**Clamp-on round mirror for a car's door mirror**

**Who needs it and why**
- Drivers who can't see the front wheel and the kerb when they park.
- They want a small, round, wide-view mirror that clamps to the lip of the door mirror's housing.

**Goals**
- View at least 20° across, for an eye 1 m away, with the image as large as that allows.
- Aimed by hand: a full turn left and right, and at least 30° end to end both fore-and-aft and sideways.
- A push of 8 N at the far side of the rim is enough to re-aim it.
- Keeps its aim at 130 km/h.
- Fitted and removed with one ordinary household tool. No drilling, no glue on the car.
- Bright metal look on the head, to match car trim.

**What it must fit**
- Lips follow no standard. Ours to cover: 2 to 4 mm thick, free for 12 mm in from the edge and 25 mm along it.
- The gap between the lip and the movable main glass can be as small as 1.5 mm.
- The main glass stays uncovered. Nothing stands more than 90 mm above the lip at any aim.

**Constraints**
- Mass: 40 g at most.
- Outdoors on a car, -30 to 70 °C, with rain, washing and road salt.
- Any hardware the owner can lose is a metric standard size.
- Volume: 100,000 a year, one hand.
- Factory cost: 2.50 euros at most, packed.

**Who makes it**
- We are a moulder of car accessories.
- Assembly is by hand at a bench with simple fixtures.
- We have no capacity to machine pieces one by one.

**Design reasoning**

**What the view and the wind ask**

I start with the glass, because it sets the head. A flat mirror that shows 20° to an eye 1 m away would be about 350 mm wide, so the glass is convex. With a 52 mm disc of 300 mm radius, the half-angle is 2 × 26/300 + 26/1000 = 0.199 rad, or 22.8° across. A 200 mm radius would show more, but a distant object would shrink from 0.13 to 0.09 of its size in a flat mirror. For now I keep 300 mm, and buy the glass finished, 1.8 mm thick.

With a rim round it the head is 57 mm across. At 130 km/h the air pushes with 780 Pa × 0.00255 m² × 1.1 = 2.2 N. That is the steady load. The hand gives the larger one each time the mirror is aimed.

**Gripping a lip of unknown thickness**

A plain spring clip would be cheapest, but it would have to grip both 2 and 4 mm lips. A steel U small enough to fit here opens only about 0.25 mm at its working load, so 2 mm more would bend it for good. I use a stiff U with two set screws that take up the difference. One screw would let the arm swing round its point. Two, 12.5 mm apart with 150 N in each, resist 0.75 N m at a friction of 0.2.

The lower leg has to pass a 1.5 mm gap, which caps the sheet. The screws act 6.1 mm from the middle of the web, so 300 N × 6.1 mm on a section 22 mm wide and 1.2 mm thick gives 347 MPa, plus 11 MPa of pull. Quarter-hard type 301 stainless yields at 515 MPa. At 1.0 mm the same sum gives about 510 MPa, which leaves no margin, so 1.2 mm it is.

Sheet of 1.2 mm holds only a turn and a half of M5 thread. Separate nuts would cost money and handling, so the progressive die draws a collar at each hole and threads it with a forming tap. That gives 2.2 mm of thread with no machining. The screws are standard slotted M5 x 8, in nickel-plated brass, turned with a flat screwdriver. The throat is clear for 7 mm between collars and lower leg.

**Keeping the head off the screws**

A post straight up from the clip would put the head over the screws. Instead a blade runs out to the side and the post rises at its tip, 46 mm from the clip's middle. With the head turned half round, its rim, seen from above, is more than 11 mm clear of the nearer screw. The post leans back towards the clip, and the socket sits 16 mm to one side of the head's centre. In use this brings that centre to about 18 mm from the clip's middle, so the wind twists the clip with only 2.2 N × 18 mm = 0.04 N m.

The arm is injection moulded over the clip's upper leg. Rivets or screws would add pieces and bench time, which the cost aim doesn't allow. Plastic lies 1 mm above and below the steel and flows through a hole between the screws. The material is 30% glass-filled PBT in grey, left unplated to save cost. Just under the ball the post is about 4.7 mm thick, and 0.2 N m of aiming torque bends it with 20 MPa. That would be nearly half the strength of ABS at every adjustment, but is easy for this grade.

**A joint that keeps its grip**

The aim needs a ball joint; two hinges would need two friction settings. A plain snap socket is the simple choice. Its grip comes from interference, though, and a 7 mm moulded ball and a plated socket can easily vary by 0.1 mm between them. Heat then relaxes what is left.

So the socket is split. The housing holds the front of the ball, and a clamp plate closes the back. The plate is a lever: its heel stands in the housing 16 mm above the ball's centre, and an M2.5 screw pulls it 6.5 mm above that centre, through three disc springs. Pressed 0.51 mm in all, the springs give 190 N, of which 190 × 9.5/16 = 113 N reaches the ball. It slips at about 2 × 0.2 × 113 N × 3.5 mm = 0.16 N m. The seats wrap round the ball and can raise that about the post, so I allow 0.2 N m for the hand. The wind makes 2.2 N × 33 mm = 0.073 N m. A loss of 0.1 mm at the ball relaxes the springs by 0.06 mm, or about 12%. With one disc it would be a third.

The plate carries 113 N × 6.5 mm, less 95 N × 2.5 mm because the discs press on an 8 mm ring. On 7.3 × 4.1 mm beside its screw hole that is about 24 MPa, all the time and in the sun. I make it of die-cast zinc, in a plain two-part die. The screw runs in a brass heat-set insert, which loads the plastic with 190 N / (π × 3.5 × 4 mm²) = 4.3 MPa of shear.

**A bright dish round the glass**

A zinc dish would weigh at least 25 g for its floor alone (π × 26² × 1.8 mm³), and glass, clip and screws would take the total past 40 g. The housing is therefore ABS, moulded along the mirror's axis and plated with copper, nickel and chrome. The clamp plate is plated to match.

The glass has 0.3 mm of room round its edge, where the ABS shrinks about 0.09 mm more than the glass from 20 to -30 °C. It lies on a ring of 0.8 mm double-sided tape, on a shoulder coned 4.4° to follow its back. Nothing else holds the glass, and a plain foam could let go in heat or salt, so the tape is an acrylic foam grade made for outdoor mirrors. A 10° gap at the bottom of the ring drains the hollow. The crown stays 0.27 mm behind the rim's front.

**Order on the bench**

1. The finished clip stands in the arm's mould, and the arm is moulded round it.
2. The set screws are started from above.
3. The insert is melted into the housing, and the housing is laid on the ball from the front.
4. The clamp plate goes on from behind, then the discs and the pinch screw. The screw is run down until the discs are flat and turned back a fifth of a turn, which sets the force without a torque tool.
5. Tape, then glass, from the front.

**Check against the brief**

The model that follows has none of the changes asked for below yet, and they hold up its release.

- View: met, 22.8° against 20°.
- Image as large as that allows: missed. The same disc with a 350 mm radius would still show 20.0°, with distant objects at 0.15 of their size in a flat mirror instead of 0.13. The glass must be flatter, and the housing's shoulder with it; which radii up to 350 mm can be bought has to be asked.
- Aiming range: met. A full turn, 40° fore-and-aft, and 34° sideways on a 4 mm lip with the glass facing the driver. With the rim turned over the screws, or on thicker lips, the right screw stops it sooner.
- Push to re-aim: met, 0.2 N m / 44.5 mm = 4.5 N at a friction of 0.2 and under 6 N at 0.25.
- Aim at 130 km/h: to be tested. The sum gives twice the torque needed, but it depends on friction and on creep of the ABS seat in heat.
- Lip thickness and gap: met. The throat takes 7 mm and the leg is 1.2 mm thick.
- Free area of the lip: met by the clip, which reaches 10.8 mm in and 22 mm along. Missed by the arm, which runs on past both limits, 3 mm above the face of a 4 mm lip; a housing that rises more than that will touch it. Where it leaves the free area the arm must step up and take the ball with it, for which just under 90 - 81 = 9 mm is free; how much of that the housings need is a question to the buyer.
- Main glass uncovered: met; the rim stays above the lip at both ends of its travel.
- Height: met, 81 mm at the highest aim on a 2 mm lip.
- Mass: met, 32 g.
- Tool, no drilling or glue, standard hardware, bright head: met.
- Weather and temperature: to be tested.
- Cost: not costed; it has to be added up against the 2.50 euros, packed, before release. The overmoulded clip, threads formed in the die, unplated arm and bought glass serve it.

Some weak spots stay open, above all the socket's lip, the post and the blade. Nothing stops an owner from overtightening: the clip takes a set from about 215 N in each screw, for which some 0.2 × 5 mm × 215 N = 0.2 N m on the screwdriver is enough. The clip or the screws must be changed to limit the force, and the owner told to stop a third of a turn past contact. The head doesn't fold away; whether it has to is for the buyer to say. I estimate that at the far rim, against the tilt stop, 6 to 10 N begins to yield the socket's front lip and 13 to 20 N breaks the post or blade; that is to be tested. The brief lets the hand push with 8 N, which the lip may not bear and the post and blade bear perhaps only 13/8 = 1.6 times over. I count that as missed, so all three must be made stronger. Their sizes have to be worked out and may cost some mass, but no more than 34 - 30 = 4° of the sideways range, so a thicker post may need a larger ball. Only the tape holds the glass. Its grade must be tested after heat, frost and salt before release, and may cost more than plain foam. The collars stretch the strip hard, so the die's try-out has to prove them.

design.py (build123d, millimetres) builds the pieces and their assembly, and ends with product, the parts list, where each made piece names the folder of its shop programs. Its other words: bodies: what moves as one, the first standing still; joins: how the copies of a body hold; joints: a tree, each at 0 in the pose drawn; holds_by: the pair that keeps a setting, or hand, or load; stops: copies that meet at the end of a range; order: each copy with the way it comes from, and how far; show: about six seconds of the product at work; stands: false if it is held, hung or bolted down; mounted: what a wall, door or bench holds; comes_out: pulls right out; carries: the load of its use; yearly: how many are made in a year; spec: the ratings, loads, sizes and flows of such a product.

FILE: design.py
"""Clamp-on convex blind-zone mirror for the lip of a car's door mirror."""
from math import radians, sin, sqrt, tan

from build123d import *


DRAFT = 1.5  # of the mouldings
TAPER = tan(radians(DRAFT))

# Set screws: ISO 4766 M5 x 8, slotted, flat point. A third of a turn past contact gives 150 N in each,
# which the clip's spring keeps; it takes a set from 215 N
SCREW_D = 5
SCREW_PITCH = 0.8
SCREW_LENGTH = 8  # fills its collar on a lip of 1.5 mm
SCREW_CROWN = 0.5
SCREW_POINT_D = 3.5
SCREW_SLOT_WIDTH, SCREW_SLOT_DEPTH = 0.8, 1.4
SCREW_SPACING = 12.5
SCREW_Y = 6.7
SCREW_XY = [(side * SCREW_SPACING / 2, SCREW_Y) for side in (-1, 1)]
SCREW_PROUD = (0.8, 1.8)  # above the pad: left, right
SCREW_TURNED = (10, -45)

# Clip: x along the lip, y from the web into the throat, z up from the throat's ceiling
SHEET = 1.2
SHEET_TEMPER = "type 301 quarter-hard, ASTM A666, yield 515 MPa, elongation 25%"
CLIP_LENGTH = 22
CLIP_HEIGHT = 10.4
LOWER_LEG = 12
UPPER_LEG = 11.5
UPPER_WIDTH, SHOULDER = 20.8, 2.5  # the upper leg narrows at this depth to lie inside the pad
BEND_R = SHEET  # the tightest bend in stainless
LEG_CORNER_R = 2
COLLAR_D = SCREW_D + SHEET  # drawn from the upper leg and tapped
UNDER_LEG = 1  # height of the collars, and of the plastic round them
KEY_HOLE_D = 2.5  # the arm's plastic flows through it
CLIP_TOP = UNDER_LEG + SHEET
CLIP_BOTTOM = CLIP_TOP - CLIP_HEIGHT
ANVIL = CLIP_BOTTOM + SHEET  # the face that the screws press the lip onto

# Arm, in the clip's coordinates
SKIN = 1  # plastic over the upper leg
ARM_THICK = CLIP_TOP + SKIN
ARM_EDGE_R = 1.2
PAD_HALF = CLIP_LENGTH / 2 + 0.4
PAD_FRONT = 2
PAD_CORNER_R = 2
PAD_CHAMFER = 0.3
PAD_HOLE_D = 6.5
SWEEP_START = 3.5  # y at which the hollow front edge leaves the pad
FRONT_ANGLE, BACK_ANGLE = 3, 8.5  # of the blade's edges at the tip
TIP = Vector(46, 19)
TIP_R = 3.3
POST = [  # x, y, z from the tip; half length, half width
    (0, 0, 0, 3.3, 3.3), (0, 0, 1.5, 3.4, 3.4), (-0.8, 0, 3.2, 3.6, 3.3), (-2.3, 0, 5.5, 3.7, 3.1), (-4.0, 0, 8.5, 3.4, 2.7),
    (-5.2, 0, 10.5, 2.8, 2.4), (-6.0, 0, 12, 2.3, 2.3), (-6.4, 0, 13.5, 2.3, 2.3)]
POST_ROOT_R = 0.8
NECK_R = 1  # blends the post into the ball
BALL = TIP + (-6.4, 0, 14.2)
BALL_D = 7
BALL_FLAT = 2.7  # above its centre
BALL_CORE_D, BALL_CORE_DEPTH = 2, 4  # cores out the ball from above
POST_CORE_X, POST_CORE_D, POST_CORE_DEPTH = -1.6, 2.8, 6.5  # cores out the post from below

# Glass and its tape ring
GLASS_D = 52
GLASS_THICK = 1.8
GLASS_CURVE = 300  # radius of the convex face
GLASS_RECESS = 1.4  # its edge behind the rim's front
GLASS_ROOM = 0.3  # round its edge
TAPE_OUTER_R, TAPE_INNER_R = 25, 21
TAPE_THICK = 0.8
TAPE_GAP = 10  # degrees left open as drain and vent at the bottom

# Housing: y along the mirror's axis from the rim's front, z along the socket
HEAD_R = 28.5
RIM_MOUTH_R = 26.9
RIM_EDGE_R = 0.6
RIM_STEP = 1.2
BACK_EDGE_R = 5
BACK_SLOPE = 12  # of the dome at its edge
WALL = 1.8
SEAT_CORNER_R = 1
SOCKET = Vector(16, 7.5, -29.1)  # centre of the ball's seat
SOCKET_DROP = 2.5  # from there to the mouth
BOSS = [  # x, y, z from the seat; half width, half depth
    (0, 0, -SOCKET_DROP, 4.7, 4.8), (0, 0, 1.5, 5.1, 5.2), (0, 0, 5.5, 5.5, 5.6), (-0.3, -0.3, 10, 6.1, 6.1),
    (-0.9, -1.6, 14.5, 6.9, 7.3), (-2.0, -4.9, 18.5, 7.2, 7.7), (-3.5, -9, 21, 6.8, 7.2)]
GUSSET = [  # ties the front of the boss to the rim
    (-1.2, -2.8, 0.5, 2.2, 1.7), (-2.6, -3.5, 1.8, 3.7, 2.0), (-4.2, -3.9, 4, 5.6, 2.3), (-5, -4.2, 9, 6.5, 2.5)]
BOSS_EDGE_R = 0.4
BOSS_BLEND_R = 1
BOSS_FLAT = 1.5  # behind the seat's centre, where the clamp plate takes over
CORE_Z, CORE_SIZE, CORE_DEPTH = 12, (7, 3), 2.5  # cores out the boss from the flat
LIP_D, MOUTH_D = 6.4, 7
SEAT_ROOM = 0.06  # at the flanks of the housing's seat, so that the ball doesn't wedge it once it is plated
NOTCH_FRONT, NOTCH_DEPTH, NOTCH_R = -0.4, 2.5, 2.4  # at both sides of the mouth; the plate is their rear edge

# Clamp plate: the back of the boss, a lever between its heel and the ball; sizes from the centre of the seat
PLATE_GAP = 0.4  # stays open, so that the springs' force goes onto the ball
PLATE_FACE = BOSS_FLAT + PLATE_GAP
PLATE_TOP, PLATE_END_R = 18, 7
HEEL_Z, HEEL_LENGTH, HEEL_WIDTH = 16, 6, 2
POCKET_DEPTH, POCKET_ROOM = 2, 0.2  # in the housing: it locates the heel
CUP_D, CUP_BORE, CUP_FLOOR, CUP_DEPTH = 10.2, 8.2, 6, 1.8  # guides the disc springs over their free height

# Three disc springs in series press with 190 N, 113 N of it on the ball, which then slips at about 0.16 N m
DISC_D, DISC_BORE, DISC_THICK, DISC_FREE = 8, 3.2, 0.4, 0.6
DISC_COUNT, DISC_FITTED = 3, 0.43

# Pinch screw, ISO 7380 M2.5 x 10, in a heat-set insert; it is run down until the discs are flat, and turned back a fifth of a turn
PINCH_D, PINCH_LENGTH, PINCH_PITCH = 2.5, 10, 0.45
PINCH_HEAD_D, PINCH_HEAD_HIGH, PINCH_KEY = 4.7, 1.4, 1.5
PINCH_Y, PINCH_Z = CUP_FLOOR + DISC_COUNT * DISC_FITTED, 6.5  # under its head
PINCH_CLEAR_D = 2.9
INSERT_D, INSERT_LENGTH, INSERT_HOLE_DEPTH = 3.5, 4, 4.8  # over its knurl


def sag(r):
    """How far the glass at radius r lies behind its crown."""
    return GLASS_CURVE - sqrt(GLASS_CURVE**2 - r**2)


GLASS_CROWN = GLASS_RECESS - sag(GLASS_D / 2)
SEAT_DEPTH = GLASS_CROWN + GLASS_THICK + sag(TAPE_INNER_R) + TAPE_THICK  # at the shoulder's inner edge
SEAT_SLOPE = (sag(TAPE_OUTER_R) - sag(TAPE_INNER_R)) / (TAPE_OUTER_R - TAPE_INNER_R)  # it follows the back of the glass


def flowing(origin, rows):
    """A smooth body through level ellipses."""
    with BuildPart() as body:
        for x, y, z, a, b in rows:
            with BuildSketch(Plane(origin + (x, y, z))):
                Ellipse(a, b)
        loft()
    return body.part


def core_pin(plane, d, depth):
    """The room that a drafted, round-nosed pin leaves along the plane's normal."""
    with BuildPart() as pin:
        Cone(d / 2 + depth * TAPER, d / 2, depth, align=(Align.CENTER, Align.CENTER, Align.MIN))
        fillet(pin.edges().sort_by(Axis.Z)[-1], d / 3)
    return plane * pin.part


def make_clip():
    with BuildPart() as clip:
        with BuildSketch(Plane.YZ) as profile:
            Polygon((0, CLIP_BOTTOM), (LOWER_LEG, CLIP_BOTTOM), (LOWER_LEG, ANVIL), (SHEET, ANVIL), (SHEET, UNDER_LEG),
                    (UPPER_LEG, UNDER_LEG), (UPPER_LEG, CLIP_TOP), (0, CLIP_TOP), align=None)
            for corner, radius in [((0, CLIP_BOTTOM), BEND_R + SHEET), ((SHEET, ANVIL), BEND_R),
                                   ((0, CLIP_TOP), BEND_R + SHEET), ((SHEET, UNDER_LEG), BEND_R)]:
                fillet(profile.vertices().sort_by_distance(corner)[0], radius)
        extrude(amount=CLIP_LENGTH / 2, both=True)
        with BuildSketch(Plane.XY.offset(UNDER_LEG)):
            with Locations((0, SHOULDER)):
                Rectangle(CLIP_LENGTH, UPPER_LEG, align=(Align.CENTER, Align.MIN))
                Rectangle(UPPER_WIDTH, UPPER_LEG, align=(Align.CENTER, Align.MIN), mode=Mode.SUBTRACT)
        extrude(amount=SHEET, mode=Mode.SUBTRACT)
        fillet(clip.edges().filter_by(Axis.Z).filter_by(lambda edge: edge.center().Y > SCREW_Y), LEG_CORNER_R)
        # Tapped collars, and the key hole between them
        with BuildSketch(), Locations(*SCREW_XY):
            Circle(COLLAR_D / 2)
        extrude(amount=UNDER_LEG)
        with BuildSketch():
            with Locations(*SCREW_XY):
                Circle(SCREW_D / 2)
            with Locations((0, SCREW_Y)):
                Circle(KEY_HOLE_D / 2)
        extrude(amount=CLIP_TOP, mode=Mode.SUBTRACT)
    return clip.part


def screw_openings():
    """Through the pad: the collars' threads, and the gaps round the screws above them."""
    with BuildPart() as openings:
        for z, d, height in [(0, SCREW_D, CLIP_TOP), (CLIP_TOP, PAD_HOLE_D, SKIN)]:
            with BuildSketch(Plane.XY.offset(z)), Locations(*SCREW_XY):
                Circle(d / 2)
            extrude(amount=height)
    return openings.part


def arm_body():
    """The arm before the clip and the screws take their room in it."""
    front = TIP + Vector(0, -TIP_R).rotate(Axis.Z, FRONT_ANGLE)
    back = TIP + Vector(0, TIP_R).rotate(Axis.Z, BACK_ANGLE)
    heading = Vector(1, 0).rotate(Axis.Z, FRONT_ANGLE)
    corner = (-PAD_HALF, back.Y - (back.X + PAD_HALF) * tan(radians(BACK_ANGLE)))
    with BuildPart() as post:
        add(flowing(TIP, POST))
        fillet(post.faces().sort_by(Axis.Z)[0].edges(), ARM_EDGE_R)
        with Locations(BALL):
            Sphere(BALL_D / 2)
        fillet(post.edges(Select.NEW), NECK_R)
        split(bisect_by=Plane(BALL + (0, 0, BALL_FLAT)), keep=Keep.BOTTOM)
    with BuildPart() as arm:
        # Pad and swept blade
        with BuildSketch() as plan:
            with BuildLine():
                Polyline(back, corner, (-PAD_HALF, PAD_FRONT), (PAD_HALF, PAD_FRONT), (PAD_HALF, SWEEP_START))
                TangentArc(front, (PAD_HALF, SWEEP_START), tangent=-heading)
                TangentArc(front, back, tangent=heading)
            make_face()
            fillet(plan.vertices().sort_by_distance(corner)[0], PAD_CORNER_R)
        extrude(amount=ARM_THICK)
        fillet(arm.edges().filter_by(Plane.XY).filter_by(lambda edge: edge.center().Y > SHOULDER), ARM_EDGE_R)
        split(bisect_by=Plane((0, PAD_FRONT + PAD_CHAMFER, ARM_THICK), z_dir=(0, 1, -1)))
        add(post.part)
        fillet(arm.edges(Select.NEW).filter_by(lambda edge: edge.center().X < TIP.X and edge.center().Z > ARM_THICK - ARM_EDGE_R), POST_ROOT_R)
        # Filling under the upper leg, up to the web
        with Locations((0, SHEET / 2)):
            Box(CLIP_LENGTH, PAD_FRONT, UNDER_LEG, align=(Align.CENTER, Align.MIN, Align.MIN))
        # Cored holes
        add(core_pin(Plane(TIP + (POST_CORE_X, 0)), POST_CORE_D, POST_CORE_DEPTH), mode=Mode.SUBTRACT)
        add(core_pin(-Plane(BALL + (0, 0, BALL_FLAT)), BALL_CORE_D, BALL_CORE_DEPTH), mode=Mode.SUBTRACT)
    return arm.part


def make_arm():
    with BuildPart() as arm:
        add(arm_body())
        add(make_clip(), mode=Mode.SUBTRACT)
        add(screw_openings(), mode=Mode.SUBTRACT)
    return arm.part


def boss():
    """The outside of the socket, about the centre of its seat."""
    with BuildPart() as body:
        add(flowing(Vector(), BOSS))
        fillet(body.faces().sort_by(Axis.Z)[0].edges(), BOSS_EDGE_R)
    return body.part


def ball_seat(room=0):
    """The room for the ball, with the lip under it and the flared mouth."""
    r, lip_r = BALL_D / 2 + room, LIP_D / 2 + room
    lip = (lip_r, -sqrt(r**2 - lip_r**2))
    with BuildPart() as seat:
        with BuildSketch(Plane.XZ):
            with BuildLine():
                Polyline(lip, (MOUTH_D / 2 + room, -SOCKET_DROP), (0, -SOCKET_DROP), (0, r))
                ThreePointArc(lip, (r, 0), (0, r))
            make_face()
        revolve()
    return seat.part


def facing_back(y, z=0):
    """A plane across the mirror's axis, whose normal points to the back."""
    return Plane((0, y, z), x_dir=(-1, 0, 0), z_dir=(0, 1, 0))


def heel(room=0):
    """The clamp plate's heel; with room round it, the pocket that it stands in."""
    with BuildPart() as rib:
        with BuildSketch(facing_back(BOSS_FLAT - POCKET_DEPTH, HEEL_Z)):
            SlotOverall(HEEL_LENGTH + 2 * room, HEEL_WIDTH + 2 * room)
        extrude(amount=POCKET_DEPTH + PLATE_GAP, taper=-DRAFT)
    return rib.part


def socket_room():
    """All that the boss is open to from the back: the front of the seat, the insert's hole, a cored slot and the heel's pocket."""
    seat = Pos(0, SEAT_ROOM) * ball_seat(SEAT_ROOM)
    with BuildPart() as room:
        add(seat)
        extrude(section(seat, facing_back(SEAT_ROOM), mode=Mode.PRIVATE), amount=BALL_D, dir=(0, 1, 0))
        split(bisect_by=Plane.XY.offset(BALL_D / 2), keep=Keep.BOTTOM)
        with BuildSketch(facing_back(BOSS_FLAT, PINCH_Z)):
            Circle(INSERT_D / 2)
        extrude(amount=-INSERT_HOLE_DEPTH)
        chamfer(room.edges(Select.LAST).sort_by(Axis.Y)[0], INSERT_HOLE_DEPTH - INSERT_LENGTH)
        with BuildSketch(facing_back(BOSS_FLAT, CORE_Z)):
            SlotOverall(*CORE_SIZE)
        extrude(amount=-CORE_DEPTH, taper=DRAFT)
        fillet(room.faces(Select.LAST).sort_by(Axis.Y)[0].edges(), SEAT_CORNER_R)
        add(heel(POCKET_ROOM))
    return room.part


def make_housing():
    dome_r = BACK_EDGE_R + (HEAD_R - BACK_EDGE_R) / sin(radians(BACK_SLOPE))
    seat_r = GLASS_D / 2 + GLASS_ROOM
    corner = (seat_r, SEAT_DEPTH + (seat_r - TAPE_INNER_R) * SEAT_SLOPE)
    with BuildPart() as housing:
        # Dish
        with BuildSketch():
            with BuildLine():
                face = Line((0, 0), (HEAD_R - RIM_EDGE_R, 0))
                rim = JernArc(face @ 1, face % 1, RIM_EDGE_R, 90)
                edge = JernArc(rim @ 1, rim % 1, BACK_EDGE_R, 90 - BACK_SLOPE)
                dome = JernArc(edge @ 1, edge % 1, dome_r, BACK_SLOPE)
                Line(dome @ 1, face @ 0)
            make_face()
        revolve(axis=Axis.Y)
        # Socket boss, running up the back
        with Locations(SOCKET):
            add(boss())
        fillet(housing.edges(Select.NEW).filter_by(lambda edge: edge.center().Y > RIM_EDGE_R), BOSS_BLEND_R)
        add(flowing(SOCKET, GUSSET))
        # Stepped rim, the coned shoulder for the tape, and the hollow behind the glass
        with BuildSketch() as room:
            with BuildLine():
                inside = Polyline((0, -HEAD_R), (RIM_MOUTH_R, -HEAD_R), (RIM_MOUTH_R, 0), (RIM_MOUTH_R - RIM_STEP * TAPER, RIM_STEP),
                                  (seat_r + (corner[1] - RIM_STEP) * TAPER, RIM_STEP), corner, (TAPE_INNER_R, SEAT_DEPTH))
                floor = dome @ 1 - Vector(0, WALL)
                TangentArc(floor, inside @ 1, tangent=(1, 0))
                Line(floor, inside @ 0)
            make_face()
            fillet(room.vertices().sort_by_distance(corner)[0], SEAT_CORNER_R)
        revolve(axis=Axis.Y, mode=Mode.SUBTRACT)
        # Flat for the clamp plate, the socket, and the notches in its mouth
        split(bisect_by=facing_back(SOCKET.Y + BOSS_FLAT), keep=Keep.BOTTOM)
        with Locations(SOCKET):
            add(socket_room(), mode=Mode.SUBTRACT)
        with BuildSketch(Plane(SOCKET + (0, NOTCH_FRONT, -SOCKET_DROP), x_dir=(0, 1, 0), z_dir=(1, 0, 0))):
            RectangleRounded(BALL_D, 2 * NOTCH_DEPTH, NOTCH_R, align=(Align.MIN, Align.CENTER))
        extrude(amount=BALL_D, both=True, mode=Mode.SUBTRACT)
    return housing.part


def make_clamp_plate():
    with BuildPart() as plate:
        add(boss())
        with BuildSketch(facing_back(PLATE_FACE, PLATE_TOP)):
            SlotOverall(2 * PLATE_TOP, 2 * PLATE_END_R, rotation=90, align=(Align.MAX, Align.CENTER))
        extrude(amount=BALL_D, taper=DRAFT, mode=Mode.INTERSECT)
        add(heel())
        # Cup for the springs, the screw's hole and the ball's seat
        with BuildSketch(facing_back(PLATE_FACE, PINCH_Z)):
            Circle(CUP_D / 2)
        extrude(amount=CUP_FLOOR + CUP_DEPTH - PLATE_FACE, taper=DRAFT)
        with BuildSketch(facing_back(CUP_FLOOR, PINCH_Z)):
            Circle(CUP_BORE / 2)
        extrude(amount=CUP_DEPTH, taper=-DRAFT, mode=Mode.SUBTRACT)
        with BuildSketch(facing_back(PLATE_FACE, PINCH_Z)):
            Circle(PINCH_CLEAR_D / 2)
        extrude(amount=CUP_FLOOR, taper=-DRAFT, mode=Mode.SUBTRACT)
        add(ball_seat(), mode=Mode.SUBTRACT)
    return plate.part


def make_disc_spring():
    """As fitted, standing on its outer edge."""
    with BuildPart() as disc:
        with BuildSketch(Plane.XZ):
            Polygon((DISC_BORE / 2, DISC_FITTED), (DISC_BORE / 2, DISC_FITTED - DISC_THICK), (DISC_D / 2, 0), (DISC_D / 2, DISC_THICK), align=None)
        revolve()
    return disc.part


def make_insert():
    with BuildPart() as insert:
        Cylinder(INSERT_D / 2, INSERT_LENGTH, align=(Align.CENTER, Align.CENTER, Align.MAX))
        Hole(PINCH_D / 2)
    return insert.part


def make_pinch_screw():
    with BuildPart() as screw:
        Cylinder(PINCH_HEAD_D / 2, PINCH_HEAD_HIGH, align=(Align.CENTER, Align.CENTER, Align.MIN))
        fillet(screw.edges().sort_by(Axis.Z)[-1], 0.85 * PINCH_HEAD_HIGH)
        Cylinder(PINCH_D / 2, PINCH_LENGTH, align=(Align.CENTER, Align.CENTER, Align.MAX))
        chamfer(screw.edges().sort_by(Axis.Z)[0], PINCH_PITCH * 2 / 3)
        # Hexagon socket
        with BuildSketch(Plane.XY.offset(PINCH_HEAD_HIGH)):
            RegularPolygon(PINCH_KEY / 2, 6, major_radius=False)
        extrude(amount=-PINCH_KEY * 2 / 3, mode=Mode.SUBTRACT)
    return screw.part


def make_mirror_glass():
    r = GLASS_D / 2
    with BuildPart() as glass:
        with BuildSketch():
            with BuildLine():
                for y in (0, GLASS_THICK):
                    TangentArc((0, y), (r, y + sag(r)), tangent=(1, 0))
                Line((0, 0), (0, GLASS_THICK))
                Line((r, sag(r)), (r, GLASS_THICK + sag(r)))
            make_face()
        revolve(axis=Axis.Y)
    return glass.part


def make_tape_ring():
    """Cut flat; drawn as it lies on the coned shoulder."""
    rise = (TAPE_OUTER_R - TAPE_INNER_R) * SEAT_SLOPE / 2
    with BuildPart() as tape:
        with BuildSketch(Plane.XZ):
            Polygon((TAPE_INNER_R, rise), (TAPE_OUTER_R, -rise), (TAPE_OUTER_R, TAPE_THICK - rise), (TAPE_INNER_R, TAPE_THICK + rise), align=None)
        revolve(revolution_arc=360 - TAPE_GAP)
    return tape.part


def make_set_screw():
    with BuildPart() as screw:
        with BuildSketch(Plane.XZ):
            with BuildLine():
                crown = TangentArc((0, 0), (SCREW_D / 2, -SCREW_CROWN), tangent=(1, 0))
                Polyline(crown @ 1, (SCREW_D / 2, -SCREW_LENGTH), (0, -SCREW_LENGTH), crown @ 0)
            make_face()
        revolve()
        chamfer(screw.edges().sort_by(Axis.Z)[0], (SCREW_D - SCREW_POINT_D) / 2)
        Box(SCREW_D, SCREW_SLOT_WIDTH, 2 * SCREW_SLOT_DEPTH, mode=Mode.SUBTRACT)
    return screw.part


REST_ANGLE, HEAD_TURNED = 12.3, 4.5
ARM_PLACE = Rot(0, REST_ANGLE, 0) * Pos(-CLIP_LENGTH / 2, 0, -CLIP_BOTTOM)
PIVOT = (ARM_PLACE * Pos(BALL)).position
HEAD_PLACE = Pos(PIVOT) * Rot(0, 0, HEAD_TURNED) * Pos(-SOCKET)
SCREW_PLACES = [ARM_PLACE * Pos(x, y, ARM_THICK + proud) * Rot(0, 0, turned)
                for (x, y), proud, turned in zip(SCREW_XY, SCREW_PROUD, SCREW_TURNED)]
PINCH_AXIS = HEAD_PLACE * Pos(SOCKET + (0, 0, PINCH_Z)) * Rot(-90, 0, 0)
DISC_PLACES = [PINCH_AXIS * Pos(0, 0, CUP_FLOOR + (n + n % 2) * DISC_FITTED) * Rot(180 * n, 0, 0) for n in range(DISC_COUNT)]
TAPE_DEPTH = SEAT_DEPTH + (TAPE_OUTER_R - TAPE_INNER_R) / 2 * SEAT_SLOPE
UP, FACING = Plane(ARM_PLACE).z_dir, -Plane(HEAD_PLACE).y_dir
DISCS = [f"Disc spring-{n + 1}" for n in range(DISC_COUNT)]
CLAMPS = ("left clamp", "right clamp")


def opened(gap):
    """Degrees that each screw turns to leave this gap between its point and the lower leg."""
    return {name: 360 * (ANVIL + gap + SCREW_LENGTH - ARM_THICK - proud) / SCREW_PITCH for name, proud in zip(CLAMPS, SCREW_PROUD)}

if __name__ == "__main__":
    set_screw, disc_spring = make_set_screw(), make_disc_spring()
    assembly = Compound(children=[
        ARM_PLACE * make_clip(),  # Clip-1
        ARM_PLACE * make_arm(),  # Arm-1
        *[place * set_screw for place in SCREW_PLACES],  # Set screw
        HEAD_PLACE * make_housing(),  # Housing-1
        HEAD_PLACE * Pos(SOCKET) * make_clamp_plate(),  # Clamp plate-1
        PINCH_AXIS * Pos(0, 0, BOSS_FLAT) * make_insert(),  # Insert-1
        *[place * disc_spring for place in DISC_PLACES],  # Disc spring
        PINCH_AXIS * Pos(0, 0, PINCH_Y) * make_pinch_screw(),  # Pinch screw-1
        HEAD_PLACE * Pos(0, TAPE_DEPTH, 0) * Rot(90, 0, TAPE_GAP / 2 - 90) * make_tape_ring(),  # Tape ring-1
        HEAD_PLACE * Pos(0, GLASS_CROWN, 0) * make_mirror_glass(),  # Mirror glass-1
    ])

product = {
    "name": "Clamp-on convex blind-zone mirror for a car",
    "yearly": 100000,

    "pieces": {
        "Clip": {"folder": "clip", "material": "stainless steel 304", "temper": SHEET_TEMPER, "finish": "stainless steel",
                 "threads": [{"male": False, "d": SCREW_D, "pitch": SCREW_PITCH, "from": [x, y, CLIP_TOP], "to": [x, y, 0]} for x, y in SCREW_XY]},
        "Arm": {"folder": "arm", "material": "PBT-GF30", "finish": "#8f8e92 plastic"},
        "Housing": {"folder": "housing", "material": "ABS", "finish": "chrome"},
        "Clamp plate": {"folder": "clamp_plate", "material": "zinc", "finish": "chrome"},
        "Insert": {"bought": f"INSERT M{PINCH_D}x{INSERT_LENGTH}"},
        "Disc spring": {"bought": f"disc spring {DISC_D} x {DISC_BORE} x {DISC_THICK}, free height {DISC_FREE}, stainless",
                        "material": "stainless spring steel 301", "finish": "stainless steel", "grams": 0.13},
        "Pinch screw": {"bought": f"button head screw ISO 7380 M{PINCH_D} x {PINCH_LENGTH}, A2, with nylon locking patch",
                        "material": "stainless steel 304", "finish": "stainless steel", "grams": 0.4,
                        "threads": [{"male": True, "d": PINCH_D, "pitch": PINCH_PITCH, "from": [0, 0, 0], "to": [0, 0, -PINCH_LENGTH]}]},
        "Tape ring": {"folder": "tape_ring", "material": "foam", "finish": "black foam"},  # acrylic foam tape made for outdoor mirrors, adhesive on both faces
        "Mirror glass": {"bought": f"convex mirror glass {GLASS_D} x {GLASS_THICK}, R{GLASS_CURVE}", "material": "glass", "finish": "chrome", "grams": 9.5},
        "Set screw": {"bought": f"slotted set screw ISO 4766 M{SCREW_D} x {SCREW_LENGTH}, nickel-plated brass",
                      "material": "brass", "finish": "nickel", "grams": 1,
                      "threads": [{"male": True, "d": SCREW_D, "pitch": SCREW_PITCH, "from": [0, 0, 0], "to": [0, 0, -SCREW_LENGTH]}]},
    },
    "bodies": {"bracket": ["Clip-1", "Arm-1"],
               "head": ["Housing-1", "Insert-1", "Clamp plate-1", *DISCS, "Pinch screw-1", "Tape ring-1", "Mirror glass-1"],
               "left screw": ["Set screw-1"], "right screw": ["Set screw-2"]},
    "joins": [["Arm-1", "Clip-1", "overmould"], ["Insert-1", "Housing-1", "press"],  # the insert goes in hot, and its knurl melts in
              ["Tape ring-1", "Housing-1", "glue"], ["Mirror glass-1", "Tape ring-1", "glue"]],  # the tape's own adhesive
    "joints": [
        {"name": "aim", "type": "ball", "on": "bracket", "moves": "head", "at": PIVOT, "axis": [0, 0, 1],
         "range": {"tilt": [-16, 18], "lean": [-20, 20]}, "holds_by": ["Clamp plate-1", "Arm-1"]},  # and the housing's seat opposite
        *[{"name": name, "type": "screw", "on": "bracket", "moves": body, "at": place.position, "axis": UP, "pitch": SCREW_PITCH,
           "range": [opened(0)[name], opened(CLIP_TOP - ANVIL)[name]], "comes_out": True}
          for name, body, place in zip(CLAMPS, ("left screw", "right screw"), SCREW_PLACES)],
    ],
    "stops": [{"joint": name, "at": opened(0)[name], "between": [f"Set screw-{n}", "Clip-1"]} for n, name in enumerate(CLAMPS, 1)],
    "order": [
        {"put": ["Clip-1"]},
        {"put": ["Arm-1"], "from": UP, "travel": 10},  # moulded round the clip, not put on it
        {"put": ["Set screw-1", "Set screw-2"], "from": UP, "travel": 10},
        {"group": "shell", "steps": [{"put": ["Housing-1"]}, {"put": ["Insert-1"], "from": -FACING, "travel": 8}]},
        {"put": ["@shell"], "from": FACING, "travel": 12},
        {"put": ["Clamp plate-1"], "from": -FACING, "travel": 10},
        *[{"put": [disc], "from": -FACING, "travel": 5} for disc in DISCS],
        {"put": ["Pinch screw-1"], "from": -FACING, "travel": 12},
        {"put": ["Tape ring-1"], "from": FACING, "travel": 10},
        {"put": ["Mirror glass-1"], "from": FACING, "travel": 10},
    ],
    "show": [
        {"move": opened(5.2), "seconds": 0.8},
        {"move": opened(2), "seconds": 1.2},
        {"move": {"aim.turn": 180}, "seconds": 1.1},
        {"move": {"aim.turn": 0}, "seconds": 1.1},
        {"move": {"aim.tilt": 17}, "seconds": 0.6},
        {"move": {"aim.tilt": -15}, "seconds": 0.7},
        {"move": {"aim.tilt": 0, "aim.lean": 15}, "seconds": 0.6},
        {"move": {"aim.lean": 0}, "seconds": 0.5},
    ],
    "stands": False, "mounted": ["Clip-1"],
    "carries": [{"on": ["Housing-1"], "newtons": 2.2, "way": [0, -1, 0]}],  # drag at 130 km/h
    "spec": {"grams": 32, "use": "car, outdoor", "celsius": [-30, 70]},
}
